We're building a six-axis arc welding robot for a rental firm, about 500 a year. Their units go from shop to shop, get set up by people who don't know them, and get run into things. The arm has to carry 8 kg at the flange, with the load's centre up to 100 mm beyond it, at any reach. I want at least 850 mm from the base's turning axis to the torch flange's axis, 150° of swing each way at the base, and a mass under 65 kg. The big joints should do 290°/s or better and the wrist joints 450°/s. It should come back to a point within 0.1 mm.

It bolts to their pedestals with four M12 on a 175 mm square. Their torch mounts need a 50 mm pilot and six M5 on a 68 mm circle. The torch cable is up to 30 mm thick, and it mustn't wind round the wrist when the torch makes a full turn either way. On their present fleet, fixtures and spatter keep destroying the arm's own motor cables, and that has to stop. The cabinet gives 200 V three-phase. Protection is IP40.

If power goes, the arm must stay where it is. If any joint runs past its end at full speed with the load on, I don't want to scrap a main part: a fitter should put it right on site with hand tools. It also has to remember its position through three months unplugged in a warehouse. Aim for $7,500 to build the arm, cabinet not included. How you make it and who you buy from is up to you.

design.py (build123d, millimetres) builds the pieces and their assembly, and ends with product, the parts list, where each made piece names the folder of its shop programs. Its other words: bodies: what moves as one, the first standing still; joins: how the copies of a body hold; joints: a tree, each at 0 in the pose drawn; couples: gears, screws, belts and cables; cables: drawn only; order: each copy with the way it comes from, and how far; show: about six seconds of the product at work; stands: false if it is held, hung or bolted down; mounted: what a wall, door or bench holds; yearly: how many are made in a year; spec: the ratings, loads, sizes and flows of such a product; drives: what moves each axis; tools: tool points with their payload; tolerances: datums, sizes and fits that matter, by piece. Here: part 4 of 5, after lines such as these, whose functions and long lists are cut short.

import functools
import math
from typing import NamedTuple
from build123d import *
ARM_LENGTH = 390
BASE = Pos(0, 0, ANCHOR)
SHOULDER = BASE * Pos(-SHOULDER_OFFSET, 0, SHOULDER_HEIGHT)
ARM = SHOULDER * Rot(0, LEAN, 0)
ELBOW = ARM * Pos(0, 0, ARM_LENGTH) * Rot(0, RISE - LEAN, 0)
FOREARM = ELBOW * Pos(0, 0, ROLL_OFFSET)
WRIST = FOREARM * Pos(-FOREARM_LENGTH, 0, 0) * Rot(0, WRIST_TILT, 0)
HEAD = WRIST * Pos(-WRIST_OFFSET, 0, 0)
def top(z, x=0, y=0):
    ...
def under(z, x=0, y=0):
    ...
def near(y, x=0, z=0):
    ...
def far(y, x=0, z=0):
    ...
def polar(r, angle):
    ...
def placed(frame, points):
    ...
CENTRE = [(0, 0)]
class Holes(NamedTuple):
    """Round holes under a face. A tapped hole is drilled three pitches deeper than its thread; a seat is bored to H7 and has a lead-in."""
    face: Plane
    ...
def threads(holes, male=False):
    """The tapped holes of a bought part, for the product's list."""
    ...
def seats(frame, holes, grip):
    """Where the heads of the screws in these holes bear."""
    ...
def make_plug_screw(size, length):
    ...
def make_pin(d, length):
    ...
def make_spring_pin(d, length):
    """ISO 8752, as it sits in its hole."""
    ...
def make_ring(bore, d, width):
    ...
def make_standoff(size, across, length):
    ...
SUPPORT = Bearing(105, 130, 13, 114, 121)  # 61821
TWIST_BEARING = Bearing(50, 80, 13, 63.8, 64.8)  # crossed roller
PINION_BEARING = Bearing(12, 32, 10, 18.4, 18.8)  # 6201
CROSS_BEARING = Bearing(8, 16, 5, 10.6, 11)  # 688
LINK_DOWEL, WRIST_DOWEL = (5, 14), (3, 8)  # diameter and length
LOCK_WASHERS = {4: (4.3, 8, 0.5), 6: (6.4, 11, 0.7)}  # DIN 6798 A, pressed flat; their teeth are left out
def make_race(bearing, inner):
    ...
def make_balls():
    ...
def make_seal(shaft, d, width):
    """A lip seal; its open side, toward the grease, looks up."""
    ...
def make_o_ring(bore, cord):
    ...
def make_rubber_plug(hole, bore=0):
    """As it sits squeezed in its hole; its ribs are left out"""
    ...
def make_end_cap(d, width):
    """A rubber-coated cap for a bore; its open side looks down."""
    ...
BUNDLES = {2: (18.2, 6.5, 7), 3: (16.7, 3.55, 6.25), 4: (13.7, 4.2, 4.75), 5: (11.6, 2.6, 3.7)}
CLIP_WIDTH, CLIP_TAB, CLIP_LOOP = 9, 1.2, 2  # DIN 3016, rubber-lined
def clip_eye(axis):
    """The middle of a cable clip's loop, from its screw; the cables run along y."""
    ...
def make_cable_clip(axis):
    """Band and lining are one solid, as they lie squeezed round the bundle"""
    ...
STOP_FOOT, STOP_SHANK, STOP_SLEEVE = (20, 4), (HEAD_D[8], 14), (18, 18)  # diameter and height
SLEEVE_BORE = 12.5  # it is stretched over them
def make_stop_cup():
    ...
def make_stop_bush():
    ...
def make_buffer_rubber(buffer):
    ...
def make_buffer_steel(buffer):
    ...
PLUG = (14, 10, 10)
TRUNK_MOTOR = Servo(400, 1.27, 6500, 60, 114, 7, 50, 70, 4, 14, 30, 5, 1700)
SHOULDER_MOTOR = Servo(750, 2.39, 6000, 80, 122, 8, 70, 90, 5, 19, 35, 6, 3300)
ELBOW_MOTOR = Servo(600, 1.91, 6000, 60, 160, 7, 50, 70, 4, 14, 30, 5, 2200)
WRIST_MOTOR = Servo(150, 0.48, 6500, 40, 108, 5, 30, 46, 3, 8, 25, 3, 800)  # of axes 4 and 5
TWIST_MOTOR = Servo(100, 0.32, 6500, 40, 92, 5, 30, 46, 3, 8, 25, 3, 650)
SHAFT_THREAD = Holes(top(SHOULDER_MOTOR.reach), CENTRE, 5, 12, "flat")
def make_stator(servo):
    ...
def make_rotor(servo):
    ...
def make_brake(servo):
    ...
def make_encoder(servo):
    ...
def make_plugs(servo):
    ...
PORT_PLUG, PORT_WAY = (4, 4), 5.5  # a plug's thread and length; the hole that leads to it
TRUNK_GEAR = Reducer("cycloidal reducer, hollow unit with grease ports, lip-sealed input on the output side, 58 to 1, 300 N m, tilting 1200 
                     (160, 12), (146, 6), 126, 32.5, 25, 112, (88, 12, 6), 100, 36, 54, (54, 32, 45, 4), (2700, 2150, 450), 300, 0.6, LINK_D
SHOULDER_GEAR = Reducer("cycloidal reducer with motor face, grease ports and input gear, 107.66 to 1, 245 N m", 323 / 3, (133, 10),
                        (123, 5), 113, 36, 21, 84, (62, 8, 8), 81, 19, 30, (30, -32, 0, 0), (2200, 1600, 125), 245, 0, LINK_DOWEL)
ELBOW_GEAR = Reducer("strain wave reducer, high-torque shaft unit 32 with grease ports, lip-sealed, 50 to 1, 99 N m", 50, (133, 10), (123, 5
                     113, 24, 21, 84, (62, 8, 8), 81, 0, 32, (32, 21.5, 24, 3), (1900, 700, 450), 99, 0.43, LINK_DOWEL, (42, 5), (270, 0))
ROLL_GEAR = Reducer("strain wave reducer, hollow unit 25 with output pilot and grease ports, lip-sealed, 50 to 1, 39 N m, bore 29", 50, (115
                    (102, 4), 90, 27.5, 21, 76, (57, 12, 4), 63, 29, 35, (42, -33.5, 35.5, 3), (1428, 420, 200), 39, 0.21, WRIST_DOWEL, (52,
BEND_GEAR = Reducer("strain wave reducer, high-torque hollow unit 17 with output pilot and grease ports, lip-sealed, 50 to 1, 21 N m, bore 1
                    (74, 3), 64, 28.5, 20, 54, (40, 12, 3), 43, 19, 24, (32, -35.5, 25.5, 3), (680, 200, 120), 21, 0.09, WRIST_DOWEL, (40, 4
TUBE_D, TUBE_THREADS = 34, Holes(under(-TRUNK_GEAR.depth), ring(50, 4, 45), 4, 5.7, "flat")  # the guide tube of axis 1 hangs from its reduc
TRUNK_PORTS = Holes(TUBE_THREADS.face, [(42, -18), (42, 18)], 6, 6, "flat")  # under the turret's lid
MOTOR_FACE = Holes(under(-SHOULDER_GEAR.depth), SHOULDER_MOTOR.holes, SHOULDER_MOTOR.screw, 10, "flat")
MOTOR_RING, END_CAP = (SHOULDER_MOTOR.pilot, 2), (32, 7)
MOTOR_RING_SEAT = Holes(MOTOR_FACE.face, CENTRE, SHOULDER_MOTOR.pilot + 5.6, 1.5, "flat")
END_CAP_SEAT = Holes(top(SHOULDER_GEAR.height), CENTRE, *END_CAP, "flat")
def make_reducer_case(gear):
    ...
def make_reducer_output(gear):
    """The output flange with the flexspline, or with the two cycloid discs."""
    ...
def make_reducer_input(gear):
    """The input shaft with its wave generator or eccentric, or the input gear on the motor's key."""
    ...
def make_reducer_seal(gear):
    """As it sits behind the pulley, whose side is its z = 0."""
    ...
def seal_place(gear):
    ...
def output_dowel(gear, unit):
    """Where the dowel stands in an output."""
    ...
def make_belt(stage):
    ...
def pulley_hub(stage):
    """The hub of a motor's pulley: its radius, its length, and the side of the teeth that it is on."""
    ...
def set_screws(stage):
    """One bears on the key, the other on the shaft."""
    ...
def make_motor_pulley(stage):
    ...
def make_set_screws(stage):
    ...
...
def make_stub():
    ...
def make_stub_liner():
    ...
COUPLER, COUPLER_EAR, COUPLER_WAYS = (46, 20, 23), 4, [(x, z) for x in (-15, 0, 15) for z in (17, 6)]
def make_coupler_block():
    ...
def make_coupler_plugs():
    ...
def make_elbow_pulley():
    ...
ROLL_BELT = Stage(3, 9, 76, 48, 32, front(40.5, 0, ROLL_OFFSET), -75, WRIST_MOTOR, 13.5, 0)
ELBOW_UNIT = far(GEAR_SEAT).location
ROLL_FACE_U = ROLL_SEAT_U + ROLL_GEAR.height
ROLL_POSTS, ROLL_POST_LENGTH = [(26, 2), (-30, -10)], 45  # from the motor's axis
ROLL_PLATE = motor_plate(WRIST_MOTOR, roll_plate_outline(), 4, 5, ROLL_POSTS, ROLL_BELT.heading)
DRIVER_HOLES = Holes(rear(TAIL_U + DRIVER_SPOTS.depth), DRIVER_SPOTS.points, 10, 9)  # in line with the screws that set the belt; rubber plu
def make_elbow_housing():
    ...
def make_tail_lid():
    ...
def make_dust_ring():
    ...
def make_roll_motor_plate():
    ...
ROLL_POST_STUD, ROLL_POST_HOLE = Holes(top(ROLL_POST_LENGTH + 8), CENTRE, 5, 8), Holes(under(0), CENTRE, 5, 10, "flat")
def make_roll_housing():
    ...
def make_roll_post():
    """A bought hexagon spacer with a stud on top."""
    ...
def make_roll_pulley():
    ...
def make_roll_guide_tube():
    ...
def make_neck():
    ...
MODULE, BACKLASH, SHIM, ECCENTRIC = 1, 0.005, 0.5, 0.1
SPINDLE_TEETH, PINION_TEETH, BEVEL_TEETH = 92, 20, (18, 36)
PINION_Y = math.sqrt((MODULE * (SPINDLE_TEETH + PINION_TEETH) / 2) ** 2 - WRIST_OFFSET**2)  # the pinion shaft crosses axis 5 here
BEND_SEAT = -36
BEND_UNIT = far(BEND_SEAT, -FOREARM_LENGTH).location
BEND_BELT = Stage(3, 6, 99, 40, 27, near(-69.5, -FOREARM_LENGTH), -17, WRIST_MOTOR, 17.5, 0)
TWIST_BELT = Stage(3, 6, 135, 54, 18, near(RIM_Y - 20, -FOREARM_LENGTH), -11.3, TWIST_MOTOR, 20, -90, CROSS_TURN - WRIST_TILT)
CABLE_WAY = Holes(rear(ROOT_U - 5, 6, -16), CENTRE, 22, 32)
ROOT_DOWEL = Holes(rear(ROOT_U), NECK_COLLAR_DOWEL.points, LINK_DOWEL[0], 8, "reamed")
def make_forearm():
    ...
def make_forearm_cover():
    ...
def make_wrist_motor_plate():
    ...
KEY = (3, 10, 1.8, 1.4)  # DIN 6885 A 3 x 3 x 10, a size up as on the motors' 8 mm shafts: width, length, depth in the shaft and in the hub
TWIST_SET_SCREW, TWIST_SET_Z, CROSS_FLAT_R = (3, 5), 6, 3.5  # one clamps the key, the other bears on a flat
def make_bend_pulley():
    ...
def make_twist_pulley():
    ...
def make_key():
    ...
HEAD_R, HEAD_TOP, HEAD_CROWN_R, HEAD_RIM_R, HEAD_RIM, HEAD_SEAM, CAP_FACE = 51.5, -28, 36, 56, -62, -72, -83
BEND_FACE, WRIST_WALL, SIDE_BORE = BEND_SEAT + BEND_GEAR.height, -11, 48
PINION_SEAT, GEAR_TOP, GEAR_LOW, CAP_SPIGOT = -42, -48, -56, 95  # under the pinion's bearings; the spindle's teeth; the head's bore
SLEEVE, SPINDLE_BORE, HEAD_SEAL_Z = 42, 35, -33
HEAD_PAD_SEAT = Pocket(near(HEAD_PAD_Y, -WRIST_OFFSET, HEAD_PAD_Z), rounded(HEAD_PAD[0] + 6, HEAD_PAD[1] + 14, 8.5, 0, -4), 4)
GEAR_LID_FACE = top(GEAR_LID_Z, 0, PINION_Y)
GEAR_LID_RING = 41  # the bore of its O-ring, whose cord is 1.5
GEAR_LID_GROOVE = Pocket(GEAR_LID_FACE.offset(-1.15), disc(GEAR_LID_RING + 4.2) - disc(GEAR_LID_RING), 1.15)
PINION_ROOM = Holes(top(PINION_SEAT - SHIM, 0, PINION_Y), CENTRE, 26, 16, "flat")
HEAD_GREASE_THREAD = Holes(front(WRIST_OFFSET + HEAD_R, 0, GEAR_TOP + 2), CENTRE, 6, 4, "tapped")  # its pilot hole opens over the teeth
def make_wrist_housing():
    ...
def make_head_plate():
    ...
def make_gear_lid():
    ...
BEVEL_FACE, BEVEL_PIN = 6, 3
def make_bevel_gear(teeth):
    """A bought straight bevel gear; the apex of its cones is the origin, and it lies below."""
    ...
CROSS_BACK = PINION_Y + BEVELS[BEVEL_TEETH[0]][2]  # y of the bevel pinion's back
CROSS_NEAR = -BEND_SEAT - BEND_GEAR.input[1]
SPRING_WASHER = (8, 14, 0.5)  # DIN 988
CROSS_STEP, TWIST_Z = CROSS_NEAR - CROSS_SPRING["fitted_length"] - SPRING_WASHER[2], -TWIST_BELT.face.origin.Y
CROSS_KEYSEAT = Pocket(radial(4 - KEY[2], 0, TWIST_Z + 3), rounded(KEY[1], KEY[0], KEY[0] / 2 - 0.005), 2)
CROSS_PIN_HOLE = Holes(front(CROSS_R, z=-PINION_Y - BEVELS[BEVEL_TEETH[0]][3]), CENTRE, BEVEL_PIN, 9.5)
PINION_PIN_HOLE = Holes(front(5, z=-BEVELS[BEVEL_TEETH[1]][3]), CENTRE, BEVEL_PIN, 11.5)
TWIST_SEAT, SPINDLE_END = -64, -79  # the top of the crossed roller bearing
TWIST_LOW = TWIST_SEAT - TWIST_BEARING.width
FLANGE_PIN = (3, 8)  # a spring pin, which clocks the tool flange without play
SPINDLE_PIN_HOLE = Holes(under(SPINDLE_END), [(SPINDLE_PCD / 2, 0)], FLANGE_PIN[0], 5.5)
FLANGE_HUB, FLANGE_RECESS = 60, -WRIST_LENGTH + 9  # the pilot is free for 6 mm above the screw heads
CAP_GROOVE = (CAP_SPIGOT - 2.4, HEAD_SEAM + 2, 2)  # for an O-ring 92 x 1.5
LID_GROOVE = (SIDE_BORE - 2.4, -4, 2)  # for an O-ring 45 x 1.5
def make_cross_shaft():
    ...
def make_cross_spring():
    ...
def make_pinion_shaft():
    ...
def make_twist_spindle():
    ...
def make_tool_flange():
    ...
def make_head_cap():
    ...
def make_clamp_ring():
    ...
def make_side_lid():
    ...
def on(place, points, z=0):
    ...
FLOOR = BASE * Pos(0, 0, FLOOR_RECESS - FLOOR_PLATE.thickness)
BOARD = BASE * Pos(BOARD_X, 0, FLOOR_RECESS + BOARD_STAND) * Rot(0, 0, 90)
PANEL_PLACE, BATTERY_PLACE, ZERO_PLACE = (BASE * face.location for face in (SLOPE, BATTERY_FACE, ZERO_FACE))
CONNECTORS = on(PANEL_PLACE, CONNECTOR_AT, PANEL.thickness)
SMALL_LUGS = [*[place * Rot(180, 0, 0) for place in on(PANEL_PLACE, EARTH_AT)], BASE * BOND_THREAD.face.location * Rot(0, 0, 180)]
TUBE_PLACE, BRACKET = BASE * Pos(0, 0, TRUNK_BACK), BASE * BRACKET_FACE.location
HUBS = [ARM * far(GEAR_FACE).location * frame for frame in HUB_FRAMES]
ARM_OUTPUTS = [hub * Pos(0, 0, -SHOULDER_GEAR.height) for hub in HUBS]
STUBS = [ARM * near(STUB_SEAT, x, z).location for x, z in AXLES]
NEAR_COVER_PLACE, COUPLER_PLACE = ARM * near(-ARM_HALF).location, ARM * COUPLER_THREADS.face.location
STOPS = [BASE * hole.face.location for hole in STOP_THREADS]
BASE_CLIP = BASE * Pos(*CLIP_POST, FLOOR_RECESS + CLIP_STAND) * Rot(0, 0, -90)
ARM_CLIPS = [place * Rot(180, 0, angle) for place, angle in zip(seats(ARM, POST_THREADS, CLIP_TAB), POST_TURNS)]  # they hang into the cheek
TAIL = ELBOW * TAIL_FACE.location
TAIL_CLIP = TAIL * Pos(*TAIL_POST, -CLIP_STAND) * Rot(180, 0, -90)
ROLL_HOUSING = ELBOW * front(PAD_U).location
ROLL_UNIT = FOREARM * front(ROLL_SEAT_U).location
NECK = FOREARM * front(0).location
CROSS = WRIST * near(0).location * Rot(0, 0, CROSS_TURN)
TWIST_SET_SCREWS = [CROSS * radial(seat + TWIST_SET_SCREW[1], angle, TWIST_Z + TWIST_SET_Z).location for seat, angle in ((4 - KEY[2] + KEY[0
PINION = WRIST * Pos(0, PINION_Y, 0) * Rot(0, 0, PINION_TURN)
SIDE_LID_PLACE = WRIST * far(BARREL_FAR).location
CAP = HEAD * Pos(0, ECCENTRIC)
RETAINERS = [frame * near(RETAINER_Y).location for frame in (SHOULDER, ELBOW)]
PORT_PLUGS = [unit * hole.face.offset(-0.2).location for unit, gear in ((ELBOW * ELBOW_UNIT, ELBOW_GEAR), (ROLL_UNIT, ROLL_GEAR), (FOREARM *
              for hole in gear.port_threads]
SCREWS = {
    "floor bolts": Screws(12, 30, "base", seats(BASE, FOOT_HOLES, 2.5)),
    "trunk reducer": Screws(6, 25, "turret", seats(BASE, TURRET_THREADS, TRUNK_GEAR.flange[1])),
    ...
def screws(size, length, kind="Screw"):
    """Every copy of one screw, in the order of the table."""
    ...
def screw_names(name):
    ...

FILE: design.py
# ---------------------------------------------------------------- the harness
# Rails, all from the cabinet, which holds the amplifiers and the two-channel stop circuit that cuts the motor and brake rails:
#   motors: 200 V three-phase from one amplifier each, 4.1 A rated and 12 A for a moment at most, through the power connector and a power cable to each motor
#   brakes: 24 V, 0.4 A each, switched by the amplifiers, which hold them open at 12 V and a quarter of the heat; on two more cores of each power cable
#   encoders: 5 V, 0.1 A each, with a data pair each, through the signal connector, the trunk cable, the junction board and an encoder cable to each motor
#   screens: each encoder cable's runs unbroken from the motor's plug to the amplifier, on a contact of its own in the coupler, both headers and the signal connector;
#     the junction board earths them to the base through its spacers
#   encoder backup: 3.6 V, 1 mA at most, from the fused battery pack through a resistor and a diode on the junction board, so that nothing charges it;
#     a 0.47 F capacitor there holds the rail for six minutes while the pack is unplugged at its hatch
#   earth: from the power connector to a lug on the panel, from a second lug to the base, and by a core in each power cable to the link that carries that motor;
#     the site's earth goes to the lug outside the base
# The harness is gripped on both sides of each joint, and has a coil or a loop between, so that no axis twists it more than 330 degrees a metre:
#   axis 1, a coil between the clip in the base and the bush in the guide tube; axis 2, a loop of 204 mm from the clip on the bracket to the lower clip in the arm,
#   whose cables keep a radius of 7.5 diameters at the ends of the range and 10 in its middle;
#   axis 3, a bow from the upper clip to the clip on the tail lid; axis 4, a coil in the neck, before the bush in the forearm.
# The cables of axes 4 to 6 part at the coupler in the near cheek. Those of the wrist motors are long enough to be plugged outside the forearm.
# The power and encoder cables that end on the connector panel or on the floor plate's board have slack: either plate can be held 120 mm off with its plugs in.
AXES = ("trunk", "shoulder", "elbow", "roll", "bend", "twist")
POWER_D, ENCODER_D, BEND = (6, 6, 5, 5, 5, 5), 4, 3.3  # a bend's radius in diameters
ENCODER_HEADERS, TRUNK_HEADER, BATTERY_HEADER = [(x, y) for x in (9, -7, -23) for y in (16.5, -16.5)], (26, 0), (-32, 0)  # on the board
HEADER_TOP = BOARD_SIZE[2] + 6


def at(body, place, x=0, y=0, z=0, radius=0):
    """A corner of a cable. One with a radius of its own is the bend that flexes, and ends on the next corner's body."""
    return body, (place * Pos(x, y, z)).position, radius


def cable(d, finish, corners):
    """A cable from corner to corner, with each corner rounded."""
    through, points = [], [p for _, p, _ in corners]
    ways = [(b - a).normalized() for a, b in zip(points, points[1:])]
    for k, (body, p, radius) in enumerate(corners):
        a, b = ways[max(k - 1, 0)], ways[min(k, len(ways) - 1)]
        run = (radius or BEND * d) * math.tan(math.radians(a.get_angle(b)) / 2)
        ends = [(body, p - a * run, a), (corners[k + bool(radius)][0], p + b * run, b)] if run > 0.3 else [(body, p, a)]
        through += [[link, [round(c, 2) for c in q], [round(c, 4) for c in w]] for link, q, w in ends]
    return {"d": d, "finish": finish, "through": through}


def in_bundle(first, k, power):
    """Where a cable of axis k + 1 lies across the bundle that serves the axes from 'first' on."""
    count, place = 2 * (7 - first), 2 * (k + 1 - first) + (not power)
    if first == 2:
        return polar(BUNDLES[first][2 - power], 360 * place / (count - 1)) if place else (0, 0)
    return polar(BUNDLES[first][2 - power], 360 * place / count + LOOP_LAY * (first == 3))


def alongside(eye, lane, line):
    """The corners of a cable that keeps its lane in a bundle. line: the bundle's middle, whose first leg runs through a clip's eye."""
    points = [p for _, p, _ in line]
    ways = [(b - a).normalized() for a, b in zip(points, points[1:])]
    offset, corners = (eye * Pos(lane[0], 0, lane[1])).position - eye.position, []
    for (body, p, radius), a, b in zip(line, ways[:1] + ways, ways + ways[-1:]):
        mitre = (a + b).normalized()
        corners.append((body, p + offset - a * (offset.dot(mitre) / a.dot(mitre)), radius))
        offset -= mitre * (2 * offset.dot(mitre))
    return corners


BASE_EYE, SHOULDER_EYE, TAIL_EYE = BASE_CLIP * clip_eye(2), BRACKET * BRACKET_CLIP * clip_eye(3), TAIL_CLIP * clip_eye(4)
ARM_EYES = ARM_CLIPS[0] * clip_eye(3), ARM_CLIPS[1] * clip_eye(4)
BUSH = FOREARM * CABLE_WAY.face.location
BASE_COIL = [(*polar(47.7, -112.5 - 45 * k), 31 + 3.4 * k) for k in range(9)] + [(-42, -8, 68), (-16, 22, 84), (0, 0, 106)]
LOOP_R, LOOP_LEGS, LOOP_LAY = 48, (79, 50), 225  # the S of axis 2: its radius, its corners from the two clips, and how its bundle is turned
POWER_LOOP = [(211, -37, 42), (211, -86, 61), (146, -92, 86), (146, -39, 90)]
TRUNK_CABLE_LOOP = [(142, 38, 86), (136, 95, 80), (206, 95, 66), (BOARD_X, TRUNK_HEADER[0], 62)]
TRUNK_ENCODER_LOOP = [(160, 94, 40), (124, 94, 30), (124, 42, 25)]
ELBOW_MOTOR_WAYS = {True: (16, -91, 168), False: (28, -86, 166)}
ELBOW_BOW = [(8, ARM_LENGTH + 46), (-14, ARM_LENGTH + 2)]
NECK_COIL = [(14, -775, 146), (26, -725, 158), *[(29, 45 * k - 680, 163 + 2.2 * k) for k in range(14)], (26, -50, 197)]  # radius, angle from the bush, u
SERVICE_LOOPS = {("bend", True): [(-283, -51, -3), (-337, -51, -3)], ("bend", False): [(-288, -44, -3), (-330, -44, -3)],
                 ("twist", True): [(-276, -54, 7), (-278, -54, -40)], ("twist", False): [(-269, -44, -2), (-269, -44, -35)]}


def base_run(k, power):
    """From the power connector through the service loop, or from the junction board; then through the coil and up axis 1."""
    pin, header, lane = CONNECTORS[0] * Pos(-8 + 8 * (k % 2), 6 * k - 15), BOARD * Pos(*ENCODER_HEADERS[k]), in_bundle(2, k or 1, power and k > 0)
    start = [at("base", header, z=HEADER_TOP), at("base", header, z=35)]
    if power:
        loop = alongside(BASE_EYE, lane, [at("base", BASE_EYE), at("base", BASE_EYE, y=62), *[at("base", BASE, *p) for p in POWER_LOOP]])
        start = [at("base", pin, z=-10), at("base", pin, z=-20), *loop[:1:-1]]
    if k == 0:
        return start
    line = [at("base", BASE_EYE, y=62 if power else 76), at("base", BASE_EYE), *[at("base", BASE, *p) for p in BASE_COIL],
            at("base", BASE, z=135), at("turret", BASE, z=TRUNK_BACK), at("turret", BASE, z=TRUNK_BACK + 28)]
    return start + alongside(BASE_EYE, lane, line)


def shoulder_run(k, power):
    """Side by side between the motor and the stub's liner, to the clip on the bracket, and through the loop."""
    lane = in_bundle(3, k, power)
    rank = sorted(in_bundle(3, j, p) for j in range(2, 6) for p in (True, False)).index(lane) - 3.5
    (x0, z0), (x1, z1), (x2, z2) = (polar(r, -96 - step * rank) for r, step in ((55, 6.5), (37, 6.5), (45, 3)))
    line = [at("turret", SHOULDER_EYE, y=3), at("turret", SHOULDER_EYE, y=-LOOP_LEGS[0], radius=LOOP_R),
            at("arm", ARM_EYES[0], y=-LOOP_LEGS[1], radius=LOOP_R), at("arm", ARM_EYES[0]), at("arm", ARM_EYES[0], y=18 if k == 2 else 14)]
    return [at("turret", SHOULDER, x0, -33, z0), at("turret", SHOULDER, x1, -54, z1), at("turret", SHOULDER, x2, SHOULDER_EYE.position.Y - lane[1], z2),
            *alongside(SHOULDER_EYE, lane, line)]


def elbow_run(k, power):
    """From the upper clip in a bow round axis 3, through the stub, to the clip on the tail lid."""
    y = ARM_EYES[1].position.Y
    line = [*[at("arm", ARM_EYES[1], y=run) for run in (14, 0, -130)], *[at("arm", ARM, x, y, z) for x, z in ELBOW_BOW],
            at("elbow", ELBOW, y=-52), at("elbow", ELBOW, 10, -30, 48), *[at("elbow", TAIL_EYE, y=run) for run in (-27, 0, 26)]]
    return alongside(ARM_EYES[1], in_bundle(4, k, power), line)


def roll_run(k, power):
    """Along axis 4, through the coil in the neck, and through the bush."""
    x, y = placed(NECK.inverse() * BUSH, CENTRE)[0]
    line = [at("elbow", TAIL_EYE), at("elbow", TAIL_EYE, y=26), at("elbow", FOREARM, 22, 20, 4), at("elbow", NECK, z=8), at("elbow", NECK, z=60),
            at("forearm", NECK, z=100), at("forearm", NECK, z=126),
            *[at("forearm", NECK, *polar(r, angle + math.degrees(math.atan2(y, x))), u) for r, angle, u in NECK_COIL],
            *[at("forearm", BUSH, z=run) for run in (18, 0, -47)]]
    return alongside(TAIL_EYE, in_bundle(5, k, power), line)[2:]


def harness(axis, power):
    """The corners of a motor's power or encoder cable, from the base to its plug; in two lengths where it passes the coupler."""
    k = AXES.index(axis)
    stage = (TRUNK_BELT, None, ELBOW_BELT, ROLL_BELT, BEND_BELT, TWIST_BELT)[k]
    place = SHOULDER_MOTOR_PLACE if stage is None else (BASE, None, ARM, ELBOW, FOREARM, FOREARM)[k] * stage.motor
    plug = place * Pos(*(stage.servo if stage else SHOULDER_MOTOR).plugs[not power])
    route, side = base_run(k, power), PLUG[0] / 2
    if k == 0:
        return [route + ([at("base", plug, -40), at("base", plug, -side)] if power else
                         [*[at("base", BASE, *p) for p in TRUNK_ENCODER_LOOP], at("base", plug, 40), at("base", plug, side)])]
    if k == 1:
        return [route + ([at("turret", plug, -6, 36), at("turret", plug, y=PLUG[1] / 2)] if power else
                         [at("turret", plug, -11, 36, 44), at("turret", plug, -15, 5, 30), at("turret", plug, -3, 3, 16), at("turret", plug, -3, 3, PLUG[2] / 2)])]
    route += shoulder_run(k, power)
    if k == 2:
        return [route + [at("arm", ARM, *ELBOW_MOTOR_WAYS[power]), at("arm", plug, side + (26 if power else 18)), at("arm", plug, side)]]
    (x, z), end = COUPLER_WAYS[2 * (k - 3) + (not power)], COUPLER[1] / 2
    route += [at("arm", COUPLER_PLACE, x, -end - 18, z), at("arm", COUPLER_PLACE, x, -end, z)]
    upper = [at("arm", COUPLER_PLACE, x, end + PLUG[1], z), at("arm", COUPLER_PLACE, x, end + PLUG[1] + 10, z), *elbow_run(k, power)]
    if k == 3:
        return [route, upper + [at("elbow", plug, -side - 30), at("elbow", plug, -side)]]
    upper += roll_run(k, power) + [at("forearm", FOREARM, *p) for p in SERVICE_LOOPS[axis, power]]
    if k == 4:
        return [route, upper + [at("forearm", plug, side + (17 if power else 24), 1), at("forearm", plug, side, 1)]]
    return [route, upper + ([at("forearm", plug, y=1, z=PLUG[2] / 2 + 12), at("forearm", plug, y=1, z=PLUG[2] / 2)] if power else
                            [at("forearm", plug, y=PLUG[1] / 2 + 14), at("forearm", plug, y=PLUG[1] / 2)])]


CABLES = [
    *[cable(d, "orange rubber", corners) for axis, d in zip(AXES, POWER_D) for corners in harness(axis, True)],
    *[cable(ENCODER_D, "green rubber", corners) for axis in AXES for corners in harness(axis, False)],
    cable(8, "grey rubber", [at("base", CONNECTORS[1], z=-10), *[at("base", BASE, *p) for p in TRUNK_CABLE_LOOP], at("base", BOARD, *TRUNK_HEADER, HEADER_TOP)]),
    *[cable(1.6, f"{colour} rubber",
            [at("base", BATTERY_PLACE, -27.7, 2 * s, -28), at("base", BATTERY_PLACE, -27.7 - s, 2 * s, -38), at("base", BASE, -40 - s, -66, 115 + s),
             at("base", BASE, 30, -68, 115 + s), at("base", BASE, 56, -58, 84 + s), at("base", BASE, 150, -60, 84 + s),
             at("base", BOARD, BATTERY_HEADER[0], s, 30), at("base", BOARD, BATTERY_HEADER[0], s, HEADER_TOP)])
      for colour, s in (("red", -1), ("black", 1))],
    cable(3.5, "yellow rubber", [at("base", SMALL_LUGS[0], 0, -18, 2.8), at("base", SMALL_LUGS[0], 0, -38, 2.8), at("base", CONNECTORS[0], -34, -2, -38),
                                 at("base", CONNECTORS[0], -12, -29, -32), at("base", CONNECTORS[0], -12, -29, -10)]),
    cable(3.5, "yellow rubber", [at("base", SMALL_LUGS[1], 0, -18, 2.8), at("base", SMALL_LUGS[1], 0, -36, 2.8),
                                 at("base", SMALL_LUGS[2], 0, -34, 2.8), at("base", SMALL_LUGS[2], 0, -18, 2.8)]),
]


if __name__ == "__main__":
    connector = [make() for make in (make_connector_housing, make_connector_insert, make_connector_levers, make_connector_grips)]
    wrist_motor = [make(WRIST_MOTOR) for make in (make_stator, make_rotor, make_brake, make_encoder, make_plugs)]
    hub, stub, skirt_lug, wrist_plate = make_hub(), make_stub(), make_skirt_lug(), make_wrist_motor_plate()
    washer, dowel, standoff, post = make_ring(13, 24, 2.5), make_pin(5, 16), make_standoff(3, 5.5, BOARD_STAND), make_roll_post()
    plug_screw, shoulder_clip, elbow_clip, clip_post = make_plug_screw(6, 5), make_cable_clip(3), make_cable_clip(4), make_standoff(4, 7, CLIP_STAND)
    support, cross, pinion = ([make_race(bearing, inner) for inner in (False, True)] for bearing in (SUPPORT, CROSS_BEARING, PINION_BEARING))
    balls, liner, gallery_ring, driver_plug = make_balls(), make_stub_liner(), make_o_ring(*GALLERY_RING), make_rubber_plug(DRIVER_HOLES.d)
    stop_bush, stop_sleeve, stop_cup = make_stop_bush(), make_ring(SLEEVE_BORE, *STOP_SLEEVE), make_stop_cup()
    small_lug, lock_washer, clamp_washer = make_earth_lug(4, 18), make_ring(*LOCK_WASHERS[4]), make_ring(*CLAMP_WASHER)
    link_dowel, wrist_dowel, port_plug = make_pin(*LINK_DOWEL), make_pin(*WRIST_DOWEL), make_plug_screw(*PORT_PLUG)

    retainer, stub_ring, set_screw = make_bearing_retainer(), make_o_ring(*STUB_RING), make_plug_screw(*TWIST_SET_SCREW)
    propping_label = make_propping_label()
    supports = [frame * near(SUPPORT_Y).location for frame in (SHOULDER, ELBOW)]
    cross_bearings = [CROSS * Pos(0, 0, z) for z in (CROSS_NEAR, -CROSS_BACK - CROSS_BEARING.width)]
    pinion_bearings = [PINION * Pos(0, 0, PINION_SEAT + k * PINION_BEARING.width) for k in (0, 1)]
    cheek_buffer = seats(ARM, CHEEK_BUFFER_THREAD, 0)[0]
    grease_plugs = [*[BASE * hole.face.offset(-1).location for hole in GREASE_THREADS], *seats(TRUNK_UNIT, TRUNK_PORTS, 0)]
    wrist_motors = ELBOW * ROLL_BELT.motor, FOREARM * BEND_BELT.motor
    bend_output = WRIST * far(BEND_SEAT).location
    link_dowels = [output_dowel(TRUNK_GEAR, TRUNK_UNIT), *[output_dowel(SHOULDER_GEAR, output) for output in ARM_OUTPUTS],
                   *[place for hub_place in HUBS for place in seats(hub_place, HUB_FLANGE_DOWELS, -LINK_DOWEL[1])], *seats(FOREARM, ROOT_DOWEL, -LINK_DOWEL[1] / 2)]
    wrist_dowels = [output_dowel(ROLL_GEAR, ROLL_UNIT), output_dowel(BEND_GEAR, bend_output)]
    assembly = Compound(children=[
        BASE * make_base(),  # Base-1
        FLOOR * make_floor_plate(),  # Floor plate-1
        BOARD * make_junction_board(),  # Junction board-1
        *[place * standoff for place in on(BOARD, BOARD_POINTS, -BOARD_STAND)],  # Standoff
        BASE * TOP_LID_THREADS.face.location * make_top_lid(),  # Top lid-1
        PANEL_PLACE * make_connector_panel(),  # Connector panel-1
        *[place * connector[0] for place in CONNECTORS],  # Connector housing
        *[place * connector[1] for place in CONNECTORS],  # Connector insert
        *[place * connector[2] for place in CONNECTORS],  # Connector levers
        *[place * connector[3] for place in CONNECTORS],  # Connector grips
        *[place * small_lug for place in SMALL_LUGS],  # Panel earth lug
        *[place * Pos(0, 0, LUG_T) * lock_washer for place in SMALL_LUGS],  # Lock washer M4
        BASE * EARTH_FACE.location * make_earth_lug(6, 40),  # Frame earth lug-1
        BASE * EARTH_FACE.offset(LUG_T).location * make_ring(*LOCK_WASHERS[6]),  # Lock washer M6-1
        BATTERY_PLACE * make_battery_plate(),  # Battery plate-1
        BATTERY_PLACE * make_battery_case(),  # Battery case-1
        BATTERY_PLACE * make_battery_cells(),  # Battery cells-1
        BATTERY_PLACE * make_battery_plug(),  # Battery plug-1
        ZERO_PLACE * make_zero_block(),  # Zero block-1
        *[place * dowel for place in seats(BASE, ZERO_DOWELS, -6.5)],  # Dowel
        BASE * RATING_FACE.location * make_rating_plate(),  # Rating plate-1
        *[place * washer for place in seats(BASE, FOOT_HOLES, 0)],  # Floor washer
        BASE * near(STOP_FLOOR_Y + TRUNK_STOP.thickness).location * make_trunk_stop(),  # Trunk stop-1
        *[place * stop_bush for place in STOPS],  # Stop bush
        *[place * Pos(0, 0, STOP_FOOT[1]) * stop_sleeve for place in STOPS],  # Stop sleeve
        *[BASE * hole.face.offset(-0.6).location * plug_screw for hole in (HANGER_THREAD, COLUMN_THREAD)],  # Wall plug
        *[place * Pos(0, 0, -CLIP_STAND) * clip_post for place in (BASE_CLIP, TAIL_CLIP)],  # Clip post
        BASE_CLIP * make_cable_clip(2),  # Base cable clip-1
        TRUNK_UNIT * make_reducer_case(TRUNK_GEAR),  # Trunk reducer case-1
        TRUNK_UNIT * make_reducer_output(TRUNK_GEAR),  # Trunk reducer output-1
        TRUNK_UNIT * make_reducer_input(TRUNK_GEAR),  # Trunk reducer input-1
        TRUNK_UNIT * seal_place(TRUNK_GEAR) * make_reducer_seal(TRUNK_GEAR),  # Trunk reducer seal-1
        BASE * TRUNK_BELT.wheel * make_trunk_pulley(),  # Trunk pulley-1
        BASE * TRUNK_BELT.line * make_belt(TRUNK_BELT),  # Trunk belt-1
        BASE * TRUNK_BELT.motor_face.location * make_trunk_motor_plate(),  # Trunk motor plate-1
        *[place * clamp_washer for place in seats(BASE, BRIDGE_HOLES, 0)],  # Clamp washer
        BASE * TRUNK_BELT.motor * make_stator(TRUNK_MOTOR),  # Trunk motor stator-1
        BASE * TRUNK_BELT.rotor * make_rotor(TRUNK_MOTOR),  # Trunk motor rotor-1
        BASE * TRUNK_BELT.motor * make_brake(TRUNK_MOTOR),  # Trunk motor brake-1
        BASE * TRUNK_BELT.motor * make_encoder(TRUNK_MOTOR),  # Trunk motor encoder-1
        BASE * TRUNK_BELT.motor * make_plugs(TRUNK_MOTOR),  # Trunk motor plugs-1
        BASE * TRUNK_BELT.rotor * make_motor_pulley(TRUNK_BELT),  # Trunk motor pulley-1
        BASE * TRUNK_BELT.rotor * make_set_screws(TRUNK_BELT),  # Trunk pulley set screws-1

        BASE * make_turret(),  # Turret-1
        TUBE_PLACE * make_trunk_guide_tube(),  # Trunk guide tube-1
        BASE * LID_FACE.location * make_turret_lid(),  # Turret lid-1
        *[place * skirt_lug for place in seats(BASE, LUG_SEATS, -LUG_SOCKET)],  # Skirt lug
        TUBE_PLACE * Pos(0, 0, TUBE_COLLAR) * make_rubber_plug(TUBE_BORE, BUNDLES[2][0]),  # Turret grommet-1
        *[place * plug_screw for place in grease_plugs],  # Grease plug
        *[place * port_plug for place in PORT_PLUGS],  # Port plug
        *[seats(BASE, seat, -seat.depth / 2)[0] * gallery_ring for seat in GALLERY_SEATS],  # Gallery O-ring
        SHOULDER_UNIT * make_reducer_case(SHOULDER_GEAR),  # Shoulder reducer case-1
        ARM_OUTPUTS[0] * make_reducer_output(SHOULDER_GEAR),  # Shoulder reducer output-1
        ARM_OUTPUTS[0] * END_CAP_SEAT.face.location * make_end_cap(*END_CAP),  # Reducer end cap-1
        SHOULDER_UNIT * make_reducer_input(SHOULDER_GEAR),  # Shoulder reducer input-1
        SHOULDER_MOTOR_PLACE * make_stator(SHOULDER_MOTOR),  # Shoulder motor stator-1
        SHOULDER_MOTOR_PLACE * make_rotor(SHOULDER_MOTOR),  # Shoulder motor rotor-1
        SHOULDER_MOTOR_PLACE * make_brake(SHOULDER_MOTOR),  # Shoulder motor brake-1
        SHOULDER_MOTOR_PLACE * make_encoder(SHOULDER_MOTOR),  # Shoulder motor encoder-1
        SHOULDER_MOTOR_PLACE * make_plugs(SHOULDER_MOTOR),  # Shoulder motor plugs-1
        SHOULDER_MOTOR_PLACE * Pos(0, 0, MOTOR_RING_SEAT.depth / 2) * make_o_ring(*MOTOR_RING),  # Motor O-ring-1
        BRACKET * make_harness_bracket(),  # Harness bracket-1

        ARM * make_upper_arm(),  # Upper arm-1
        *[place * hub for place in HUBS],  # Hub
        *[place * stub for place in STUBS],  # Stub
        *[place * support[0] for place in supports],  # Support bearing outer ring
        *[place * support[1] for place in supports],  # Support bearing inner ring
        *[place * balls for place in supports],  # Support bearing balls
        *[place * retainer for place in RETAINERS],  # Bearing retainer
        *[place * Pos(0, 0, STUB_GROOVE[1] + STUB_GROOVE[2] / 2) * stub_ring for place in STUBS],  # Stub O-ring
        *[place * liner for place in STUBS],  # Stub liner
        *[place * link_dowel for place in link_dowels],  # Link dowel
        *[place * wrist_dowel for place in wrist_dowels],  # Wrist dowel
        *[ARM * face.location * stop_cup for face in CUP_FACES],  # Stop cup
        *[place * shoulder_clip for place in (ARM_CLIPS[0], BRACKET * BRACKET_CLIP)],  # Shoulder cable clip
        *[place * elbow_clip for place in (ARM_CLIPS[1], TAIL_CLIP)],  # Elbow cable clip
        COUPLER_PLACE * make_coupler_block(),  # Coupler block-1
        COUPLER_PLACE * make_coupler_plugs(),  # Coupler plugs-1
        NEAR_COVER_PLACE * make_near_cover(),  # Near cover-1
        NEAR_COVER_PLACE * HATCH_AT * Pos(0, 0, COVER_T) * make_hatch(),  # Hatch-1
        NEAR_COVER_PLACE * TIE_BAR_AT * Pos(0, 0, -TIE_BAR.thickness) * make_tie_bar(),  # Tie bar-1
        ARM * near(ARM_HALF + COVER_T).location * make_far_cover(),  # Far cover-1
        *[ARM * face.location * propping_label for face in PROP_LABEL_FACES],  # Propping label
        cheek_buffer * make_buffer_rubber(CHEEK_BUFFER),  # Cheek buffer-1
        cheek_buffer * make_buffer_steel(CHEEK_BUFFER),  # Cheek buffer stud-1
        ELBOW * ELBOW_UNIT * make_reducer_case(ELBOW_GEAR),  # Elbow reducer case-1
        ARM_OUTPUTS[1] * make_reducer_output(ELBOW_GEAR),  # Elbow reducer output-1
        ARM * Pos(0, 0, ARM_LENGTH) * ELBOW_UNIT * make_reducer_input(ELBOW_GEAR),  # Elbow reducer input-1
        ARM_OUTPUTS[1] * seal_place(ELBOW_GEAR) * make_reducer_seal(ELBOW_GEAR),  # Elbow reducer seal-1
        ARM * ELBOW_BELT.wheel * make_elbow_pulley(),  # Elbow pulley-1
        ARM * ELBOW_BELT.line * make_belt(ELBOW_BELT),  # Elbow belt-1
        ARM * ELBOW_BELT.motor_face.location * make_elbow_motor_plate(),  # Elbow motor plate-1
        ARM * ELBOW_BELT.motor * make_stator(ELBOW_MOTOR),  # Elbow motor stator-1
        ARM * ELBOW_BELT.rotor * make_rotor(ELBOW_MOTOR),  # Elbow motor rotor-1
        ARM * ELBOW_BELT.motor * make_brake(ELBOW_MOTOR),  # Elbow motor brake-1
        ARM * ELBOW_BELT.motor * make_encoder(ELBOW_MOTOR),  # Elbow motor encoder-1
        ARM * ELBOW_BELT.motor * make_plugs(ELBOW_MOTOR),  # Elbow motor plugs-1
        ARM * ELBOW_BELT.rotor * make_motor_pulley(ELBOW_BELT),  # Elbow motor pulley-1
        ARM * ELBOW_BELT.rotor * make_set_screws(ELBOW_BELT),  # Elbow pulley set screws-1

        ELBOW * make_elbow_housing(),  # Elbow housing-1
        ELBOW * near(DRUM_NEAR).location * make_dust_ring(),  # Dust ring-1
        TAIL * make_tail_lid(),  # Tail lid-1
        *[place * driver_plug for place in seats(ELBOW, DRIVER_HOLES, 0)],  # Blanking plug
        ROLL_HOUSING * make_roll_housing(),  # Roll housing-1
        ROLL_UNIT * make_reducer_case(ROLL_GEAR),  # Roll reducer case-1
        ROLL_UNIT * make_reducer_output(ROLL_GEAR),  # Roll reducer output-1
        ROLL_UNIT * make_reducer_input(ROLL_GEAR),  # Roll reducer input-1
        ROLL_UNIT * seal_place(ROLL_GEAR) * make_reducer_seal(ROLL_GEAR),  # Roll reducer seal-1
        ELBOW * ROLL_BELT.wheel * make_roll_pulley(),  # Roll pulley-1
        ELBOW * ROLL_BELT.line * make_belt(ROLL_BELT),  # Roll belt-1
        *[place * post for place in on(ELBOW * ROLL_BELT.motor_face.location, ROLL_POSTS, ROLL_PLATE.thickness)],  # Roll motor post
        ELBOW * ROLL_BELT.motor_face.location * make_roll_motor_plate(),  # Roll motor plate-1
        ELBOW * ROLL_BELT.rotor * make_motor_pulley(ROLL_BELT),  # Roll motor pulley-1
        ELBOW * ROLL_BELT.rotor * make_set_screws(ROLL_BELT),  # Roll pulley set screws-1

        NECK * Pos(0, 0, ROLL_FACE_U) * make_roll_guide_tube(),  # Roll guide tube-1
        NECK * make_neck(),  # Neck-1
        FOREARM * make_forearm(),  # Forearm-1
        FOREARM * make_forearm_cover(),  # Forearm cover-1
        BUSH * make_rubber_plug(CABLE_WAY.d, BUNDLES[5][0]),  # Cable bush-1
        FOREARM * BEND_UNIT * make_reducer_case(BEND_GEAR),  # Bend reducer case-1
        bend_output * make_reducer_output(BEND_GEAR),  # Bend reducer output-1
        FOREARM * BEND_UNIT * make_reducer_input(BEND_GEAR),  # Bend reducer input-1
        FOREARM * BEND_UNIT * seal_place(BEND_GEAR) * make_reducer_seal(BEND_GEAR),  # Bend reducer seal-1
        FOREARM * BEND_BELT.wheel * make_bend_pulley(),  # Bend pulley-1
        FOREARM * TWIST_BELT.wheel * make_twist_pulley(),  # Twist pulley-1
        FOREARM * BEND_BELT.line * make_belt(BEND_BELT),  # Bend belt-1
        FOREARM * TWIST_BELT.line * make_belt(TWIST_BELT),  # Twist belt-1
        *[FOREARM * stage.motor_face.location * wrist_plate for stage in (BEND_BELT, TWIST_BELT)],  # Wrist motor plate
        *[place * wrist_motor[0] for place in wrist_motors],  # Wrist motor stator
        *[place * wrist_motor[1] for place in (ELBOW * ROLL_BELT.rotor, FOREARM * BEND_BELT.rotor)],  # Wrist motor rotor
        *[place * wrist_motor[2] for place in wrist_motors],  # Wrist motor brake
        *[place * wrist_motor[3] for place in wrist_motors],  # Wrist motor encoder
        *[place * wrist_motor[4] for place in wrist_motors],  # Wrist motor plugs
        FOREARM * TWIST_BELT.motor * make_stator(TWIST_MOTOR),  # Twist motor stator-1
        FOREARM * TWIST_BELT.rotor * make_rotor(TWIST_MOTOR),  # Twist motor rotor-1
        FOREARM * TWIST_BELT.motor * make_brake(TWIST_MOTOR),  # Twist motor brake-1
        FOREARM * TWIST_BELT.motor * make_encoder(TWIST_MOTOR),  # Twist motor encoder-1
        FOREARM * TWIST_BELT.motor * make_plugs(TWIST_MOTOR),  # Twist motor plugs-1
        FOREARM * BEND_BELT.rotor * make_motor_pulley(BEND_BELT),  # Bend motor pulley-1
        FOREARM * BEND_BELT.rotor * make_set_screws(BEND_BELT),  # Bend pulley set screws-1
        FOREARM * TWIST_BELT.rotor * make_motor_pulley(TWIST_BELT),  # Twist motor pulley-1
        FOREARM * TWIST_BELT.rotor * make_set_screws(TWIST_BELT),  # Twist pulley set screws-1

        WRIST * make_wrist_housing(),  # Wrist housing-1
        WRIST * far(BEND_FACE + 0.8).location * make_seal(10, 16, 4),  # Cross shaft seal-1
        CROSS * make_cross_shaft(),  # Cross shaft-1
        *[place * cross[0] for place in cross_bearings],  # Cross bearing outer ring
        *[place * cross[1] for place in cross_bearings],  # Cross bearing inner ring
        cross_bearings[1] * Pos(0, 0, -SHIM) * make_ring(12, CROSS_BEARING.d - 0.1, SHIM),  # Cross shim-1
        CROSS * CROSS_KEYSEAT.floor.location * make_key(),  # Key-1
        *[place * set_screw for place in TWIST_SET_SCREWS],  # Twist set screw
        CROSS * Pos(0, 0, CROSS_STEP) * make_ring(*SPRING_WASHER),  # Spring washer-1
        CROSS * Pos(0, 0, CROSS_STEP + SPRING_WASHER[2]) * make_cross_spring(),  # Cross spring-1
        CROSS * Pos(0, 0, -PINION_Y) * make_bevel_gear(BEVEL_TEETH[0]),  # Bevel pinion-1
        CROSS * CROSS_PIN_HOLE.face.offset(2).location * make_spring_pin(BEVEL_PIN, 12),  # Bevel pinion pin-1
        PINION * make_pinion_shaft(),  # Pinion shaft-1
        *[place * pinion[0] for place in pinion_bearings],  # Pinion bearing outer ring
        *[place * pinion[1] for place in pinion_bearings],  # Pinion bearing inner ring
        pinion_bearings[0] * Pos(0, 0, -SHIM) * make_ring(PINION_ROOM.d, PINION_BEARING.d - 0.1, SHIM),  # Pinion shim-1
        PINION * make_bevel_gear(BEVEL_TEETH[1]),  # Bevel wheel-1
        PINION * PINION_PIN_HOLE.face.offset(3).location * make_spring_pin(BEVEL_PIN, 16),  # Bevel wheel pin-1
        SIDE_LID_PLACE * make_side_lid(),  # Side lid-1
        SIDE_LID_PLACE * Pos(0, 0, LID_GROOVE[1] + LID_GROOVE[2] / 2) * make_o_ring(45, 1.5),  # Side lid O-ring-1
        WRIST * GEAR_LID_FACE.location * make_gear_lid(),  # Gear lid-1
        WRIST * GEAR_LID_GROOVE.floor.offset(0.75).location * make_o_ring(GEAR_LID_RING, 1.5),  # Gear lid O-ring-1
        WRIST * HEAD_PAD_SEAT.floor.location * make_head_plate(),  # Head plate-1
        WRIST * HEAD_GREASE_THREAD.face.offset(0.2).location * make_plug_screw(6, 4),  # Wrist grease plug-1
        HEAD * under(HEAD_SEAL_Z).location * make_seal(SLEEVE, 52, 4),  # Sleeve seal-1
        CAP * make_head_cap(),  # Head cap-1
        CAP * Pos(0, 0, CAP_GROOVE[1] + CAP_GROOVE[2] / 2) * make_o_ring(92, 1.5),  # Cap O-ring-1
        HEAD * Pos(0, 0, CAP_FACE) * make_seal(FLANGE_HUB, 70, 4),  # Flange seal-1
        HEAD * Pos(0, 0, TWIST_LOW) * make_race(TWIST_BEARING, False),  # Twist bearing outer ring-1
        HEAD * Pos(0, 0, TWIST_LOW) * make_race(TWIST_BEARING, True),  # Twist bearing inner ring-1
        CAP * Pos(0, 0, TWIST_SEAT) * make_clamp_ring(),  # Clamp ring-1
        HEAD * make_twist_spindle(),  # Twist spindle-1
        seats(HEAD, SPINDLE_PIN_HOLE, FLANGE_PIN[1] / 2 - 0.5)[0] * make_spring_pin(*FLANGE_PIN),  # Flange pin-1
        HEAD * make_tool_flange(),  # Tool flange-1

        *screws(3, 8),  # Screw M3x8
        *screws(3, 10),  # Screw M3x10
        *screws(3, 12),  # Screw M3x12
        *screws(3, 14),  # Screw M3x14
        *screws(3, 20),  # Screw M3x20
        *screws(3, 30),  # Screw M3x30
        *screws(4, 8),  # Screw M4x8
        *screws(4, 10),  # Screw M4x10
        *screws(4, 12),  # Screw M4x12
        *screws(4, 14),  # Screw M4x14
        *screws(4, 16),  # Screw M4x16
        *screws(5, 12),  # Screw M5x12
        *screws(5, 14),  # Screw M5x14
        *screws(5, 16),  # Screw M5x16
        *screws(5, 20),  # Screw M5x20
        *screws(5, 40),  # Screw M5x40
        *screws(6, 12),  # Screw M6x12
        *screws(6, 20),  # Screw M6x20
        *screws(6, 25),  # Screw M6x25
        *screws(8, 20),  # Screw M8x20
        *screws(8, 25),  # Screw M8x25
        *screws(10, 30),  # Screw M10x30
        *screws(12, 30),  # Screw M12x30
        *screws(3, 6, "Button screw"),  # Button screw M3x6
        *screws(3, 8, "Button screw"),  # Button screw M3x8
        *screws(3, 10, "Button screw"),  # Button screw M3x10
        *screws(4, 6, "Button screw"),  # Button screw M4x6
        *screws(4, 8, "Button screw"),  # Button screw M4x8
        *screws(4, 10, "Button screw"),  # Button screw M4x10
    ])


# ---------------------------------------------------------------- the product's lists
WHITE, ZINC, BLACK = "#e4e7ec paint", "zinc steel", "blackened steel"
CASTING, SHEET, PLATE, BAR, SOFT_BAR = "aluminium A356", "aluminium 5052-H32", "mild steel S235", "aluminium 6061-T6", "aluminium 6063-T6"
MADE = {
    (CASTING, WHITE): ["Base", "Turret", "Upper arm", "Elbow housing", "Neck", "Forearm", "Forearm cover", "Wrist housing"],
    (SHEET, WHITE): ["Near cover", "Far cover", "Hatch", "Turret lid", "Tail lid", "Gear lid", "Head plate"],
    (SHEET, "aluminium"): ["Rating plate"],
    (SHEET, "yellow paint"): ["Propping label"],
    (BAR, WHITE): ["Roll housing", "Head cap", "Side lid", "Zero block"],
    (SOFT_BAR, WHITE): ["Skirt lug"],
    (SOFT_BAR, "aluminium"): ["Stop cup"],
    ("aluminium 7075-T6", "aluminium"): ["Hub", "Trunk pulley", "Elbow pulley", "Roll pulley", "Bend pulley", "Twist pulley"],
    (PLATE, ZINC): ["Floor plate", "Top lid", "Trunk motor plate", "Elbow motor plate", "Roll motor plate", "Tie bar", "Harness bracket"],
    (BAR, "aluminium"): ["Wrist motor plate"],
    (PLATE, WHITE): ["Connector panel", "Bearing retainer"],
    (PLATE, BLACK): ["Battery plate"],
    ("steel C45", BLACK): ["Stub", "Clamp ring"],
    ("spring steel", "bright steel"): ["Cross spring"],
    ("stainless steel 304", "bright steel"): ["Trunk stop"],
    ("alloy steel 42CrMo4", BLACK): ["Tool flange", "Stop bush"],
    ("alloy steel 42CrMo4", "bright steel"): ["Cross shaft"],
    ("case-hardening steel 16MnCr5", "bright steel"): ["Pinion shaft", "Twist spindle"],
    ("acetal (POM)", "black plastic"): ["Trunk guide tube", "Roll guide tube", "Stub liner"],
    ("rubber NBR", "black rubber"): ["Dust ring"],
    ("FR4", "green plastic"): ["Junction board"],
}
STAGES = {"Trunk": TRUNK_BELT, "Elbow": ELBOW_BELT, "Roll": ROLL_BELT, "Bend": BEND_BELT, "Twist": TWIST_BELT}
GEARS = {"Trunk": TRUNK_GEAR, "Shoulder": SHOULDER_GEAR, "Elbow": ELBOW_GEAR, "Roll": ROLL_GEAR, "Bend": BEND_GEAR}
SERVOS = {"Trunk": TRUNK_MOTOR, "Shoulder": SHOULDER_MOTOR, "Elbow": ELBOW_MOTOR, "Wrist": WRIST_MOTOR, "Twist": TWIST_MOTOR}
MOTOR_PARTS = {"stator": ("electrical steel", "black paint", 0.6), "rotor": ("steel", "bright steel", 0.19), "brake": ("steel", "grey steel", 0.2),
               "encoder": ("plastic", "dark red plastic", 0), "plugs": ("plastic", "black plastic", 0)}

def bought(name, material, finish, grams=None, **more):
    return {"bought": name, "material": material, "finish": finish, **({"grams": round(grams, 1)} if grams else {}), **more}


def bought_pieces():
    pieces = {job.piece: {"bought": f"{'ISO4762' if job.kind == 'Screw' else 'ISO7380'} M{job.size}x{job.length}",
                          "finish": BLACK if job.size in (6, 12) else ZINC} for job in SCREWS.values()}
    for axis, servo in SERVOS.items():
        name = f"AC servo motor 200 V {servo.watts} W, {servo.torque} N m, {servo.rpm} rpm at most, flange {servo.square}, with 24 V brake and absolute encoder"
        name += " and shaft seal" * (servo is SHOULDER_MOTOR)
        pieces |= {f"{axis} motor {part}": bought(name, material, finish, share * servo.grams) for part, (material, finish, share) in MOTOR_PARTS.items()}
    pieces["Shoulder motor rotor"]["threads"] = threads(SHAFT_THREAD)
    for axis, gear in GEARS.items():
        in_case = {"Trunk": [TUBE_THREADS, TRUNK_PORTS], "Shoulder": [MOTOR_FACE]}.get(axis, gear.port_threads)
        tapped = [t for holes in in_case for t in threads(holes)], threads(gear.out), threads(gear.inlet) if gear.seal else []
        pieces |= {f"{axis} reducer {part}": bought(gear.name, "alloy steel", finish, grams, threads=holes)
                   for part, finish, grams, holes in zip(("case", "output", "input"), ("grey steel", "bright steel", "bright steel"), gear.grams, tapped)}
        if gear.seal:
            pieces[f"{axis} reducer seal"] = bought(gear.name, "rubber NBR", "black rubber")
    for axis, stage in STAGES.items():
        r, length, _ = pulley_hub(stage)
        name = f"timing pulley HTD {stage.pitch}M, {stage.driving} teeth, {stage.width} mm belt, hub {2 * r:g} x {length}, bore {stage.servo.shaft}, keyway"
        pieces[f"{axis} motor pulley"] = bought(name, "aluminium 6061", "aluminium", threads=[t for h in set_screws(stage) for t in threads(h)])
        pieces[f"{axis} pulley set screws"] = bought(name, "steel", BLACK, threads=[t for h in set_screws(stage) for t in threads(h, True)])
        pieces[f"{axis} belt"] = bought(f"timing belt round-tooth {stage.pitch} mm, {stage.width} wide, endless, {stage.teeth * stage.pitch} long, {stage.teeth} teeth", "rubber", "black rubber", flexible=True)
    for link, axis in (("Base", 2), ("Shoulder", 3), ("Elbow", 4)):
        pieces[f"{link} cable clip"] = bought(f"rubber-lined P-clip DIN 3016, size {int(BUNDLES[axis][0] - 0.5)}, band {CLIP_WIDTH}", "steel", ZINC, 5)
    buffer = f"rubber buffer {CHEEK_BUFFER.d} x {CHEEK_BUFFER.height} with stud M{CHEEK_BUFFER.stud.d}"
    connector = "heavy-duty connector, size 10B, bulkhead housing with two levers and a 42-pole pin insert with coding pins, 250 V 10 A"
    battery = "encoder battery pack, two lithium AA cells in parallel, 3.6 V, with fuse, protection diodes, brass inserts and keyed plug"
    coupler = "harness coupler, six keyed and latching plugs, 7-pole with a screen contact for the encoders, in one block, 250 V 10 A"
    support, twist = "deep groove ball bearing 61821-2RS C3, 105 x 130 x 13", "crossed roller bearing RB 5013, 50 x 80 x 13"
    return pieces | {
        "Connector housing": bought(connector, "aluminium", "light grey paint"), "Connector insert": bought(connector, "plastic", "grey plastic"),
        "Connector levers": bought(connector, "steel", ZINC), "Connector grips": bought(connector, "plastic", "black plastic"),
        "Battery case": bought(battery, "plastic", "black plastic", threads=threads(BATTERY_THREADS)),
        "Battery cells": bought(battery, "steel", "purple plastic", 36), "Battery plug": bought(battery, "plastic", "white plastic"),
        "Coupler block": bought(coupler, "plastic", "black plastic"), "Coupler plugs": bought(coupler, "plastic", "grey plastic"),
        **{f"Lock washer M{size}": bought(f"toothed lock washer DIN 6798 A, M{size}", "spring steel", ZINC) for size in LOCK_WASHERS},
        "Clamp washer": bought("thick washer DIN 7349, M5", "steel", ZINC),
        "Panel earth lug": bought("ring cable lug M4, 2.5 mm2", "copper", "tin"), "Frame earth lug": bought("ring cable lug M6, 25 mm2", "copper", "tin"),
        "Standoff": bought(f"threaded brass spacer M3 x {BOARD_STAND}, hexagon 5.5", "brass", "brass",
                           threads=threads(Holes(top(BOARD_STAND), CENTRE, 3, BOARD_STAND))),
        "Roll motor post": bought(f"hexagon standoff M5 x {ROLL_POST_LENGTH}, male-female, 10 across flats, steel",
                                  "steel", ZINC, threads=threads(ROLL_POST_HOLE) + threads(ROLL_POST_STUD, True)),
        "Clip post": bought(f"threaded steel spacer M4 x {CLIP_STAND}, hexagon 7", "steel", ZINC,
                            threads=threads(Holes(top(CLIP_STAND), CENTRE, 4, CLIP_STAND))),
        "Cheek buffer": bought(buffer, "rubber", "black rubber"), "Cheek buffer stud": bought(buffer, "steel", ZINC, threads=threads(CHEEK_BUFFER.stud, True)),
        "Stop sleeve": bought(f"polyurethane sleeve {SLEEVE_BORE} x {STOP_SLEEVE[0]} x {STOP_SLEEVE[1]}, 90 Shore A", "TPU", "grey plastic"),
        "Floor washer": {"bought": "ISO7089 M12", "finish": BLACK}, "Dowel": {"bought": "ISO2338 5x16"},
        "Link dowel": {"bought": "ISO2338 {}x{}".format(*LINK_DOWEL)}, "Wrist dowel": {"bought": "ISO2338 {}x{}".format(*WRIST_DOWEL)},
        "Stub O-ring": {"bought": "ORING {}x{}".format(*STUB_RING)},
        "Gallery O-ring": {"bought": "ORING {}x{}".format(*GALLERY_RING)}, "Motor O-ring": {"bought": "ORING {}x{}".format(*MOTOR_RING)},
        "Reducer end cap": bought("rubber-coated end cap {} x {}, nbr".format(*END_CAP), "rubber NBR", "black rubber"),
        **{f"{shaft} shim": bought(f"shim ring for a {d} mm bore, {SHIM} thick, chosen in steps of 0.02", "steel", "bright steel")
           for shaft, d in (("Cross", CROSS_BEARING.d), ("Pinion", PINION_BEARING.d))},
        **{pin: bought(f"slotted spring pin ISO 8752 3 x {length}, heavy duty, 6.32 kN", "spring steel", BLACK, flexible=True)
           for pin, length in (("Bevel pinion pin", 12), ("Bevel wheel pin", 16), ("Flange pin", FLANGE_PIN[1]))},
        "Port plug": {"bought": "ISO4026 M{}x{}".format(*PORT_PLUG)}, "Twist set screw": {"bought": "ISO4026 M{}x{}".format(*TWIST_SET_SCREW)},
        "Grease plug": {"bought": "ISO4026 M6x5"}, "Wall plug": {"bought": "ISO4026 M6x5"}, "Wrist grease plug": {"bought": "ISO4026 M6x4"},
        "Support bearing outer ring": bought(support, "bearing steel", "ground steel", 148),
        "Support bearing inner ring": bought(support, "bearing steel", "ground steel", 132),
        "Support bearing balls": bought(support, "bearing steel", "ground steel", 40),
        "Twist bearing outer ring": bought(twist, "bearing steel", "ground steel", 157),
        "Twist bearing inner ring": bought(twist, "bearing steel", "ground steel", 113),
        "Cross bearing outer ring": {"bought": "BEARING 688"}, "Cross bearing inner ring": {"bought": "BEARING 688"},  # shielded and greased for life
        "Pinion bearing outer ring": {"bought": "BEARING 6201"}, "Pinion bearing inner ring": {"bought": "BEARING 6201"},
        "Spring washer": bought("shim ring {} x {} x {}, steel, DIN 988".format(*SPRING_WASHER), "steel", "bright steel"),
        "Key": bought("parallel key DIN6885 A {0} x {0} x {1}, steel C45".format(*KEY), "steel C45", "bright steel"),
        "Bevel pinion": bought("bevel gear, module 1, 18 teeth, hardened steel, lapped with its mate, bore 8", "steel", "bright steel"),  # the soft hubs of both are drilled for their pins
        "Bevel wheel": bought("bevel gear, module 1, 36 teeth, hardened steel, lapped with its mate, bore 10", "steel", "bright steel"),
        "Cross shaft seal": bought("rotary shaft seal 10 x 16 x 4, nbr", "rubber NBR", "black rubber"),
        "Sleeve seal": bought("rotary shaft seal 42 x 52 x 4, nbr", "rubber NBR", "black rubber"),
        "Flange seal": bought("rotary shaft seal 60 x 70 x 4, nbr", "rubber NBR", "black rubber"), "Cap O-ring": {"bought": "ORING 92x1.5"},
        "Side lid O-ring": {"bought": "ORING 45x1.5"}, "Gear lid O-ring": {"bought": f"ORING {GEAR_LID_RING}x1.5"},
        "Turret grommet": bought("ribbed rubber cable bush, slit, for a 30 mm hole, bore 17", "rubber", "black rubber"),
        "Blanking plug": bought("ribbed rubber blanking plug for a 10 mm hole", "rubber", "black rubber"),
        "Cable bush": bought("ribbed rubber cable bush, slit, for a 22 mm hole, bore 10.5", "rubber", "black rubber"),
    }


def one(*names):
    """The first copy of each piece."""
    return [name if name.rpartition("-")[2].isdigit() else f"{name}-1" for name in names]


def every(name, count):
    return [f"{name}-{k + 1}" for k in range(count)]


def motor(axis, copy=1, parts=MOTOR_PARTS):
    return [f"{axis} motor {part}-{copy}" for part in parts]


def reducer(axis):
    return one(*[f"{axis} reducer {part}" for part in ("case", "output", "input", *["seal"] * (axis != "Shoulder"))])


def bearing(name, copy=1):
    return [f"{name} bearing {part}-{copy}" for part in ("outer ring", "inner ring", *["balls"] * (name == "Support"))]


def motor_pulley(axis):
    return one(f"{axis} motor pulley", f"{axis} pulley set screws")


FIXED = ("stator", "brake", "encoder", "plugs")
BODIES = {
    "base": one("Base"),
    "turret": one("Turret", "Trunk reducer case", "Trunk guide tube", "Turret grommet", "Wall plug-2", "Turret lid", "Shoulder reducer case", "Motor O-ring",
                  "Support bearing outer ring", "Support bearing balls", "Bearing retainer", "Harness bracket", "Shoulder cable clip-2")
    + motor("Shoulder", 1, FIXED) + every("Grease plug", 4) + [copy for name in ("Skirt lug", "Gallery O-ring", "Stop bush", "Stop sleeve") for copy in every(name, 2)],
    "arm": one("Upper arm", "Shoulder reducer output", "Reducer end cap", "Elbow reducer output", "Elbow reducer seal", "Near cover", "Far cover", "Hatch", "Tie bar",
               "Cheek buffer", "Cheek buffer stud", "Elbow motor plate", "Elbow belt", "Shoulder cable clip", "Elbow cable clip", "Coupler block", "Coupler plugs")
    + motor("Elbow", 1, FIXED) + every("Link dowel", 7)[1:] + every("Stop cup", len(CUP_SEATS)) + every("Propping label", 2)
    + [copy for name in ("Hub", "Stub", "Stub liner", "Stub O-ring", "Support bearing inner ring") for copy in every(name, 2)],
    "elbow": one("Elbow housing", "Elbow reducer case", "Support bearing outer ring-2", "Support bearing balls-2", "Bearing retainer-2", "Dust ring", "Tail lid",
                 "Clip post-2", "Roll housing", "Roll reducer case", "Roll reducer seal", "Roll belt", "Roll motor plate", "Elbow cable clip-2")
    + every("Roll motor post", 2) + every("Blanking plug", 2) + every("Port plug", 4) + motor("Wrist", 1, FIXED),
    "forearm": one("Neck", "Forearm", "Roll reducer output", "Roll guide tube", "Forearm cover", "Wrist dowel-1", "Link dowel-8",
                   "Cable bush", "Bend reducer case", "Bend reducer seal", "Port plug-5", "Port plug-6", "Bend belt", "Twist belt")
    + every("Wrist motor plate", 2) + motor("Wrist", 2, FIXED) + motor("Twist", 1, FIXED),
    "wrist": one("Wrist housing", "Bend reducer output", "Wrist dowel-2", "Cross shaft seal", "Cross bearing outer ring-2", "Cross shim", "Pinion shim",
                 "Side lid", "Side lid O-ring", "Gear lid", "Gear lid O-ring", "Wrist grease plug", "Sleeve seal", "Head cap", "Cap O-ring", "Flange seal",
                 "Twist bearing outer ring", "Clamp ring", "Head plate") + every("Pinion bearing outer ring", 2),
    "spindle": one("Twist spindle", "Tool flange", "Twist bearing inner ring", "Flange pin"),
    "pinion shaft": one("Pinion shaft", "Bevel wheel", "Bevel wheel pin") + every("Pinion bearing inner ring", 2),
    "cross shaft": one("Cross shaft", "Bevel pinion", "Bevel pinion pin", "Key", "Twist pulley", "Spring washer", "Cross spring")
    + every("Cross bearing inner ring", 2) + every("Twist set screw", 2),
    "shoulder rotor": one("Shoulder motor rotor", "Shoulder reducer input"),
    **{f"{axis.lower()} input": one(f"{axis} reducer input", f"{axis} pulley", *["Cross bearing outer ring"] * (axis == "Bend"))
       for axis in ("Trunk", "Elbow", "Roll", "Bend")},
    **{f"{axis.lower()} rotor": one(f"{axis} motor rotor") + motor_pulley(axis) for axis in ("Trunk", "Elbow", "Twist")},
    "roll rotor": one("Wrist motor rotor-1") + motor_pulley("Roll"),
    "bend rotor": one("Wrist motor rotor-2") + motor_pulley("Bend"),
}
for job_name, job in SCREWS.items():
    BODIES[job.body] += screw_names(job_name)


def point(place, x=0, y=0, z=0):
    return [round(c, 4) + 0.0 for c in (place * Pos(x, y, z)).position]


def way(place, x=0, y=0, z=1):
    return [round(c, 6) + 0.0 for c in (place * Pos(x, y, z)).position - place.position]


def hinge(name, parent, moves, place, axis=(0, 0, 1), **more):
    return {"name": name, "type": "hinge", "on": parent, "moves": moves, "at": point(place), "axis": way(place, *axis), **more}


def put(copies, source=None, travel=60, **more):
    copies = [copies] if isinstance(copies, str) else copies
    return {"put": [c if c[0] == "@" else one(c)[0] for c in copies], **({"from": source, "travel": travel} if source else {}), **more}


def screw_in(name, travel=0):
    job = SCREWS[name]
    return put(screw_names(name), way(job.places[0]), travel or job.length + 4)


def group(name, *steps):
    return {"group": name, "steps": list(steps)}


def motor_group(axis, frame, copies, plate, *more):
    """A motor gets its plate and pulley on the bench."""
    shaft = frame * STAGES[axis].motor
    return group(f"{axis.lower()} motor", put(copies), put(plate, way(shaft), 45),
                 screw_in(f"{axis.lower()} motor", STAGES[axis].servo.length + 12), put(motor_pulley(axis), way(shaft), 40), *more)


def stop_steps(k, job):
    return [put(f"Stop bush-{k}", way(STOPS[k - 1]), 50), screw_in(job, 50), put(f"Stop sleeve-{k}", way(STOPS[k - 1]), 50)]
